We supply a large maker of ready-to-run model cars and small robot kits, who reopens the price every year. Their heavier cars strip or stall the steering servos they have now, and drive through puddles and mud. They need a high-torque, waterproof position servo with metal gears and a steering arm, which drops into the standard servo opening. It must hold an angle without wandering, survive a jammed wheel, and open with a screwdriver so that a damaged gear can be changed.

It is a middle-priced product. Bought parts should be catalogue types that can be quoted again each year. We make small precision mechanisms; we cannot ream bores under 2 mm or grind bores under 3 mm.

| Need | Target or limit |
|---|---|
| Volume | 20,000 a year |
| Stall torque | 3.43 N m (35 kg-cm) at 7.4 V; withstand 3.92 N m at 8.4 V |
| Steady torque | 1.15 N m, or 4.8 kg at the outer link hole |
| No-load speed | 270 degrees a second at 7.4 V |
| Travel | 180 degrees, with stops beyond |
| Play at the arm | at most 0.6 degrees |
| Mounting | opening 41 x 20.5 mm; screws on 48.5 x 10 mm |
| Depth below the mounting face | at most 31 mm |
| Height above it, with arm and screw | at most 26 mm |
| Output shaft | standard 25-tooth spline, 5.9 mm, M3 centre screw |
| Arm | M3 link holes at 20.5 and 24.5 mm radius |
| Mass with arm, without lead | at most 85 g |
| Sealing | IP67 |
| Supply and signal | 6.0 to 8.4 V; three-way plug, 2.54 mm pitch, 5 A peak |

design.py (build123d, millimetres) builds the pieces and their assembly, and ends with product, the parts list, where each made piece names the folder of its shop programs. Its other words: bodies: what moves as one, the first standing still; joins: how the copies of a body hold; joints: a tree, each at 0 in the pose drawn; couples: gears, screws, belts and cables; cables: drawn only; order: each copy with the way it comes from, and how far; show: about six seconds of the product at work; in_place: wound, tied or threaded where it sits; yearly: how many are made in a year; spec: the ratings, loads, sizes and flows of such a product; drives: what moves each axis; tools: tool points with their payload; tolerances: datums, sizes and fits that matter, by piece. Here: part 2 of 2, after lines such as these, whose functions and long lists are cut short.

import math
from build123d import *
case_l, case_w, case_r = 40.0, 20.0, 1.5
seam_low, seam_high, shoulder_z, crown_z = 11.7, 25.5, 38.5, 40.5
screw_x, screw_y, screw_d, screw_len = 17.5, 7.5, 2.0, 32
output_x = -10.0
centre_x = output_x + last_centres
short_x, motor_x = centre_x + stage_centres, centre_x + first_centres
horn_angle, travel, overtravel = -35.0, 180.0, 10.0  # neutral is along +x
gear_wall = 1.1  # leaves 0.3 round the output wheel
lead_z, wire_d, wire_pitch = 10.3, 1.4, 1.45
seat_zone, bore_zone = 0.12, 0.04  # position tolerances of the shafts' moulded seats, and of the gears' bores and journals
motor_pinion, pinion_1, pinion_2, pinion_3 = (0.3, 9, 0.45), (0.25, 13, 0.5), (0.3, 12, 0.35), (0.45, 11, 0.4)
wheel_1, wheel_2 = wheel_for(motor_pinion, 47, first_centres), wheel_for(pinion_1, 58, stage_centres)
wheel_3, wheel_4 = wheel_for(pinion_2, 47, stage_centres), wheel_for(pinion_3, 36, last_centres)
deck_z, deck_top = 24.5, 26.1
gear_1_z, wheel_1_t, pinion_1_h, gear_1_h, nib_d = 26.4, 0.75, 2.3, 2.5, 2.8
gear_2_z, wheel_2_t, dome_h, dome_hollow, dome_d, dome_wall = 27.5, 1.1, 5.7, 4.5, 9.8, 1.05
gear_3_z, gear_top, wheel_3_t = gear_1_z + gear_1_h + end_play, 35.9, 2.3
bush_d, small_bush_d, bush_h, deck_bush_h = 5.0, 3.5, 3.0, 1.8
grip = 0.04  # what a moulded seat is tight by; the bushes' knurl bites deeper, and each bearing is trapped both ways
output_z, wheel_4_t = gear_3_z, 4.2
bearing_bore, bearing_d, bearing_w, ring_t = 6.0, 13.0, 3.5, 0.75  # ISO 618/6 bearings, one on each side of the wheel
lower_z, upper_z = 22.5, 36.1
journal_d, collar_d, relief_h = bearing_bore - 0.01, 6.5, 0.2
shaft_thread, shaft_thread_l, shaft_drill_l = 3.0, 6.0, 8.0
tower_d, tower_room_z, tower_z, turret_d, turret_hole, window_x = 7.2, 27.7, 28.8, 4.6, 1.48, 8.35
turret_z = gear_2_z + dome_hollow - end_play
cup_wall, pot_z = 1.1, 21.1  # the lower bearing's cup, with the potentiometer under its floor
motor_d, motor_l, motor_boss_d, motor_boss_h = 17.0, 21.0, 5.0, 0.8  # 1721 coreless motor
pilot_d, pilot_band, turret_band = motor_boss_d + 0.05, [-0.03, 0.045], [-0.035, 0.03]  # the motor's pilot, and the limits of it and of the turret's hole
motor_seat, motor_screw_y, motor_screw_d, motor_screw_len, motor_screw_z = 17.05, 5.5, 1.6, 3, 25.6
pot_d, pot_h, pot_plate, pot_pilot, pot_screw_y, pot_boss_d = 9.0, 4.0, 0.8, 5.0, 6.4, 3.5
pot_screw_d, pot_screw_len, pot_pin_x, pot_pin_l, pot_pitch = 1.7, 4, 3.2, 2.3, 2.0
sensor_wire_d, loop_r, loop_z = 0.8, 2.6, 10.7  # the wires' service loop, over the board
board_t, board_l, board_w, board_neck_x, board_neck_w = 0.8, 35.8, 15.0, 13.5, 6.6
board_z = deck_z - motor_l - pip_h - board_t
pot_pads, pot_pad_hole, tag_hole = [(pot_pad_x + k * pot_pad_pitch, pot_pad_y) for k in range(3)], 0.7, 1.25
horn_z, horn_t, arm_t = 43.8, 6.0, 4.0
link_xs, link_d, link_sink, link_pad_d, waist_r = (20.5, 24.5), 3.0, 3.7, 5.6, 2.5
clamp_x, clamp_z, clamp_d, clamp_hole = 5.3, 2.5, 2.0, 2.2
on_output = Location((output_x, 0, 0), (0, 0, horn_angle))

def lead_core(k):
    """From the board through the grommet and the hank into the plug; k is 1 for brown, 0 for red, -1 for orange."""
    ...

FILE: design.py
def sensor_wire(k):
    """From the potentiometer round a service loop, which lets the board come 20 mm out of the case, to its pad; k is 0 for red, 1 for white, 2 for black."""
    x, y, z = output_x + pot_pin_x, (k - 1) * pot_pitch, loop_z - (k - 1) * (sensor_wire_d + 0.05)
    (pad_x, pad_y), turn_y = pot_pads[k], -pot_pitch - loop_r
    corners = [((x, y, pot_z - pot_h - pot_plate - pot_pin_l), (0, 0, -1)), ((x, turn_y, z), (0, -1, 0)), ((x + loop_r, turn_y - loop_r, z), (1, 0, 0)),
               ((x + 2 * loop_r, turn_y, z), (0, 1, 0)), ((x + 2 * loop_r, pad_y - loop_r, z), (0, 1, 0)), ((x + loop_r, pad_y, z), (-1, 0, 0)),
               ((pad_x + loop_r, pad_y, z), (-1, 0, 0)), ((pad_x, pad_y, z - loop_r), (0, 0, -1)), ((pad_x, pad_y, board_z + board_t), (0, 0, -1))]
    return [["case", [round(v, 2) for v in point], list(way)] for point, way in corners]


NYLON, GEAR_STEEL, SHAFT_STEEL = "PA6-GF30", "case-hardening steel 16MnCr5", "stainless steel 420"
MOTOR = "coreless DC motor 1721 with a knurled 1.5 mm shaft, 7.4 V, 14000 rpm, 3.9 A and 18 mNm at stall"
SENSOR = "servo potentiometer 5 kohm, 220 degrees"
# At stall, with the link in the outer hole, the upper bearing carries 410 N at most and the lower 345 N.
BEARING = "open ball bearing L-1360 (ISO 618/6), 6x13x3.5, static rating 440 N"
UP, DOWN = [0, 0, 1], [0, 0, -1]
LOWER_SEAT, DECK_BUSH_SEAT = [output_x + (bearing_d - grip) / 2, 0, (lower_z - deck_z) / 2], [centre_x, 0, deck_bush_h / 2]
UPPER_SEAT, BUSH_SEAT, SMALL_BUSH_SEAT = ([x, 0, upper_z + bearing_w / 2 - seam_high] for x in (output_x, centre_x, short_x))

product = {
    "name": "Standard-size waterproof 35 kg-cm servo",
    "yearly": 20000,
    "pieces": {
        "Middle case": {"folder": "middle_case", "material": "aluminium 6063-T6", "finish": "#7d7e7a anodised aluminium"},
        "Top cover": {"folder": "top_cover", "material": NYLON, "finish": "black plastic"},
        "Bottom cover": {"folder": "bottom_cover", "material": NYLON, "finish": "black plastic"},
        "Gear deck": {"folder": "gear_deck", "material": NYLON, "finish": "black plastic"},
        "Gasket": {"folder": "gasket", "material": "silicone", "finish": "red rubber"},
        "Grommet": {"folder": "grommet", "material": "rubber EPDM", "finish": "black rubber"},
        "Bush": {"folder": "bush", "material": "brass C360", "finish": "brass"},
        "Deck bush": {"folder": "deck_bush", "material": "brass C360", "finish": "brass"},
        "Small bush": {"folder": "small_bush", "material": "brass C360", "finish": "brass"},
        "Motor pinion": {"folder": "motor_pinion", "material": "brass C360", "finish": "brass"},
        "First gear": {"folder": "first_gear", "material": GEAR_STEEL, "finish": "#8a8c8e phosphated steel"},
        "Second gear": {"folder": "second_gear", "material": GEAR_STEEL, "finish": "#8a8c8e phosphated steel"},
        "Third gear": {"folder": "third_gear", "material": GEAR_STEEL, "finish": "#8a8c8e phosphated steel"},
        "Output gear": {"folder": "output_gear", "material": SHAFT_STEEL, "finish": "stainless steel"},
        "Horn": {"folder": "horn", "material": "aluminium 6061-T6", "finish": "#a9bccb anodised aluminium"},
        "Control board": {"folder": "control_board", "material": "FR4", "finish": "red plastic"},
        "Motor can": {"bought": MOTOR, "finish": "nickel steel", "material": "steel DC01", "grams": 19,
                      "threads": [{"male": False, "d": motor_screw_d, "pitch": 0.35, "from": [0, y, 0], "to": [0, y, -3]} for y in (-motor_screw_y, motor_screw_y)]},
        "Motor rotor": {"bought": MOTOR, "finish": "copper", "material": "steel C45", "grams": 3},
        "Potentiometer": {"bought": SENSOR, "finish": "black plastic", "material": "PBT-GF30", "grams": 0.8},
        "Potentiometer shaft": {"bought": SENSOR, "finish": "brass", "material": "brass C360", "grams": 0.6},
        "Upper bearing inner ring": {"bought": BEARING, "finish": "steel", "material": "bearing steel 100Cr6", "grams": 1.0},
        "Upper bearing outer ring": {"bought": BEARING, "finish": "steel", "material": "bearing steel 100Cr6", "grams": 0.9},
        "Lower bearing inner ring": {"bought": BEARING, "finish": "steel", "material": "bearing steel 100Cr6", "grams": 1.0},
        "Lower bearing outer ring": {"bought": BEARING, "finish": "steel", "material": "bearing steel 100Cr6", "grams": 0.9},
        "Centre pin": {"bought": "hardened and ground dowel pin ISO 8734, 2x14, m6", "finish": "steel", "material": "bearing steel 100Cr6", "grams": 0.34},
        "Short pin": {"bought": "hardened and ground needle roller DIN 5402, 1.5x9.8, sorted to 1.49", "finish": "steel", "material": "bearing steel 100Cr6", "grams": 0.13},
        "Shaft seal": {"bought": "ORING 6x1"},
        "Screw seal": {"bought": "ORING 2x0.5"},
        "Case screw": {"bought": "TAPPING 2x32", "finish": "blackened steel"},
        "Motor screw": {"bought": "ISO7045 M1.6x3"},  # set with thread-locker
        "Potentiometer screw": {"bought": "TAPPING 1.7x4"},
        "Horn screw": {"bought": "pan head screw M3x6 with captive spring washer", "finish": "nickel steel", "material": "cold-heading steel C10C",
                       "threads": [{"male": True, "d": shaft_thread, "pitch": 0.5, "from": [0, 0, 0], "to": [0, 0, -5.3]}]},
        "Clamp screw": {"bought": "slotted cheese head screw ISO 1207, M2x6", "finish": "blackened steel", "material": "cold-heading steel C10C",  # set with thread-locker
                        "threads": [{"male": True, "d": clamp_d, "pitch": 0.4, "from": [0, 0, 0], "to": [0, 0, -6]}]},
        "Plug": {"bought": "JR servo plug, 3 sockets at 2.54 mm, 3 A steady and 5 A peak", "finish": "black plastic", "material": "PA6", "grams": 0.5},
        "Twist tie": {"bought": "twist tie 4.5 x 50", "finish": "white plastic", "material": "PVC", "grams": 0.1},
    },
    "bodies": {
        "case": ["Middle case-1"],
        "output shaft": ["Output gear-1", "Horn-1", "Horn screw-1", "Clamp screw-1", "Upper bearing inner ring-1", "Lower bearing inner ring-1", "Potentiometer shaft-1"],
        "third gear": ["Third gear-1"],
        "second gear": ["Second gear-1"],
        "first gear": ["First gear-1"],
        "rotor": ["Motor rotor-1", "Motor pinion-1"],
    },
    "joins": [
        ["Bush-1", "Top cover-1", "press"], ["Small bush-1", "Top cover-1", "press"], ["Deck bush-1", "Gear deck-1", "press"],
        ["Centre pin-1", "Deck bush-1", "press"], ["Short pin-1", "Gear deck-1", "press"], ["Motor pinion-1", "Motor rotor-1", "press"],
        ["Upper bearing outer ring-1", "Top cover-1", "press"], ["Lower bearing outer ring-1", "Gear deck-1", "press"], ["Gear deck-1", "Top cover-1", "press"],
        ["Horn-1", "Output gear-1", "clamp"], ["Control board-1", "Motor can-1", "solder"],
        ["Motor can-1", "Gear deck-1", "glue"], ["Potentiometer-1", "Gear deck-1", "glue"],  # a soft sealant that peels for repair; screws hold both
    ],
    "joints": [
        # the controller's travel; the peg meets a lug 10 degrees beyond each end
        {"name": "output", "type": "hinge", "on": "case", "moves": "output shaft", "at": [output_x, 0, upper_z], "axis": UP, "range": [-travel / 2 - horn_angle, travel / 2 - horn_angle]},
        {"name": "gear 3", "type": "hinge", "on": "case", "moves": "third gear", "at": [centre_x, 0, gear_top - wheel_3_t], "axis": UP},
        {"name": "gear 2", "type": "hinge", "on": "case", "moves": "second gear", "at": [short_x, 0, gear_2_z + dome_h], "axis": UP},
        {"name": "gear 1", "type": "hinge", "on": "case", "moves": "first gear", "at": [centre_x, 0, gear_1_z + wheel_1_t], "axis": UP},
        {"name": "motor", "type": "hinge", "on": "case", "moves": "rotor", "at": [motor_x, 0, deck_z], "axis": UP},
    ],
    "couples": [
        {"follows": "gear 3", "drive": "output", "ratio": -wheel_4[1] / pinion_3[1], "between": ["Third gear-1", "Output gear-1"]},
        {"follows": "gear 2", "drive": "gear 3", "ratio": -wheel_3[1] / pinion_2[1], "between": ["Second gear-1", "Third gear-1"]},
        {"follows": "gear 1", "drive": "gear 2", "ratio": -wheel_2[1] / pinion_1[1], "between": ["First gear-1", "Second gear-1"]},
        {"follows": "motor", "drive": "gear 1", "ratio": -wheel_1[1] / motor_pinion[1], "between": ["Motor pinion-1", "First gear-1"]},
    ],
    # 18 mN m x 299 at 64% gives the stall torque at 7.4 V; greased, at a friction of 0.12, the train passes about 70%.
    # A third of the stall torque is the rated one; held for many minutes in still air, that warms the motor until U1 folds the current back.
    "drives": [{"joint": "output", "by": ["Motor can-1", "Motor rotor-1"], "rated": 1.15, "peak": 3.43, "speed": 270, "brake": False}],
    "tools": [{"on": "Horn-1", "at": list((on_output * Location((link_xs[1], 0, horn_z + horn_t))).position), "payload_kg": 4.8}],  # the steady torque at the outer hole
    # Rails: VBAT, 6.0 to 8.4 V (at stall 3.9 A on 7.4 V, 4.4 A on 8.4 V), from the receiver by the plug and the red and brown 22 AWG cores to J1;
    # +3V3, 10 mA, from regulator U2 on the board, for controller U1, the potentiometer and the thermistor.
    # Motor: H-bridge Q1 to Q4 (over 10 A), its high sides on gate driver U3, through its own two tags, which are soldered in the board.
    # Its current is read on the 25 milliohm shunts R1 and R2, and its heat on the thermistor R12 beside a tag, all by U1's ADC.
    # Potentiometer: three wires to RV1's pads, its wiper on U1's ADC. Command pulse: the orange core, to U1's timer input TIM3_CH1.
    # There is no brake, fan or stop button: pulling the plug stops it.
    # U1's firmware closes the loop, sums the winding's heat from the current, falls back to 1.3 A after 2 s of stall and further from 60 C; it is not written here
    "cables": [
        *[{"d": wire_d, "finish": colour, "through": lead_core(k)} for k, colour in ((1, "#5a3028 plastic"), (0, "#e8281c plastic"), (-1, "#f59a1e plastic"))],
        *[{"d": sensor_wire_d, "finish": f"{colour} plastic", "through": sensor_wire(k)} for k, colour in enumerate(("red", "white", "black"))],
    ],
    "order": [
        {"put": ["Middle case-1"]},
        {"group": "gearbox", "steps": [
            {"put": ["Gear deck-1"]},
            {"put": ["Deck bush-1", "Short pin-1"], "from": UP, "travel": 15},
            {"put": ["Lower bearing inner ring-1", "Lower bearing outer ring-1"], "from": UP, "travel": 15},
            {"put": ["First gear-1"], "path": [[-2.3, 0, 0], [0, 0, 15]]},
            {"put": ["Centre pin-1"], "from": UP, "travel": 15},
            {"group": "motor", "steps": [{"put": ["Motor can-1", "Motor rotor-1"]}, {"put": ["Motor pinion-1"], "from": UP, "travel": 8}]},  # pressed on with retaining compound
            {"put": ["@motor"], "from": DOWN, "travel": 12},
            {"put": ["Motor screw-1", "Motor screw-2"], "from": UP, "travel": 15},
            {"put": ["Output gear-1"], "from": UP, "travel": 20},
            {"put": ["Potentiometer-1", "Potentiometer shaft-1"], "from": DOWN, "travel": 20},  # its wires are already on it
            {"put": ["Potentiometer screw-1", "Potentiometer screw-2"], "from": DOWN, "travel": 10},
        ]},
        {"put": ["@gearbox"], "from": UP, "travel": 30},
        {"put": ["Gasket-1"], "from": UP, "travel": 30},
        {"put": ["Second gear-1"], "from": UP, "travel": 15},
        {"put": ["Third gear-1"], "from": UP, "travel": 20},  # teeth, pins, bearings and shaft seal get a lithium grease with PTFE, of a friction under 0.12
        {"group": "cover", "steps": [
            {"put": ["Top cover-1"]},
            {"put": ["Bush-1", "Small bush-1", "Shaft seal-1"], "from": DOWN, "travel": 20},
            {"put": ["Upper bearing inner ring-1", "Upper bearing outer ring-1"], "from": DOWN, "travel": 20},
        ]},
        {"put": ["@cover"], "from": UP, "travel": 25},
        {"put": ["Gasket-2"], "from": DOWN, "travel": 15},
        # on the bench the lead is bonded in its grommet, and it and the sensor's wires are soldered to the board; only the motor's tags are soldered in place
        {"group": "electrics", "steps": [{"put": ["Control board-1"]}, {"put": ["Grommet-1"], "from": UP, "travel": 8}]},
        {"put": ["@electrics"], "from": DOWN, "travel": 15},
        {"put": ["Bottom cover-1"], "from": DOWN, "travel": 15},
        {"put": [f"Screw seal-{k}" for k in (1, 2, 3, 4)], "from": DOWN, "travel": 5},
        {"put": [f"Case screw-{k}" for k in (1, 2, 3, 4)], "from": DOWN, "travel": 36},
        {"put": ["Horn-1"], "from": UP, "travel": 10},
        {"put": ["Horn screw-1"], "from": UP, "travel": 10},
        {"put": ["Clamp screw-1"], "from": list(on_output.y_axis.direction), "travel": 12},
        {"put": ["Plug-1"], "from": UP, "travel": 10},  # it comes crimped on the lead
        {"put": ["Twist tie-1"], "in_place": "tied"},
    ],
    # What sets the gears' centres: the shafts' seats in deck and cover, and each bore or journal in its teeth, by which the jig or chuck holds the gear.
    "tolerances": {
        "Gear deck": {"datums": [[centre_x, screw_y, 0], DECK_BUSH_SEAT, LOWER_SEAT],
                      "features": [{"at": LOWER_SEAT, "size": "JS11", "position": seat_zone}, {"at": DECK_BUSH_SEAT, "position": seat_zone},
                                   {"at": [motor_x + pilot_d / 2, 0, motor_boss_h / 2], "size": pilot_band, "position": seat_zone},
                                   {"at": [short_x + turret_hole / 2, 0, (tower_z + turret_z) / 2 - deck_z], "size": turret_band, "position": seat_zone}]},
        "Top cover": {"datums": [[0, (case_w - gear_wall) / 2, 0], BUSH_SEAT, UPPER_SEAT],
                      "features": [{"at": UPPER_SEAT, "size": "JS11", "position": seat_zone}, *[{"at": at, "position": seat_zone} for at in (BUSH_SEAT, SMALL_BUSH_SEAT)]]},
        **{name: {"features": [{"at": [0, 0, z], "position": bore_zone}]} for name, z in (("First gear", wheel_1_t), ("Second gear", dome_h), ("Third gear", wheel_3_t))},
        "Output gear": {"features": [{"at": [journal_d / 2, 0, z + bearing_w / 2 - output_z], "position": bore_zone} for z in (lower_z, upper_z)]},
    },
    "show": [
        {"move": {"output": travel / 2 - horn_angle}, "seconds": 1.5},
        {"move": {"output": -travel / 2 - horn_angle}, "seconds": 2},
        {"move": {"output": -horn_angle}, "seconds": 1.2},
        {"move": {"output": 0}, "seconds": 1},
    ],
    "spec": {
        "grams": 75,
        "ip": 67,
        "volts": 7.4, "mates": [["Horn-1", "M3"]],
        "loads": [{"joint": "output", "newton_metres": 3.92}],
    },
}
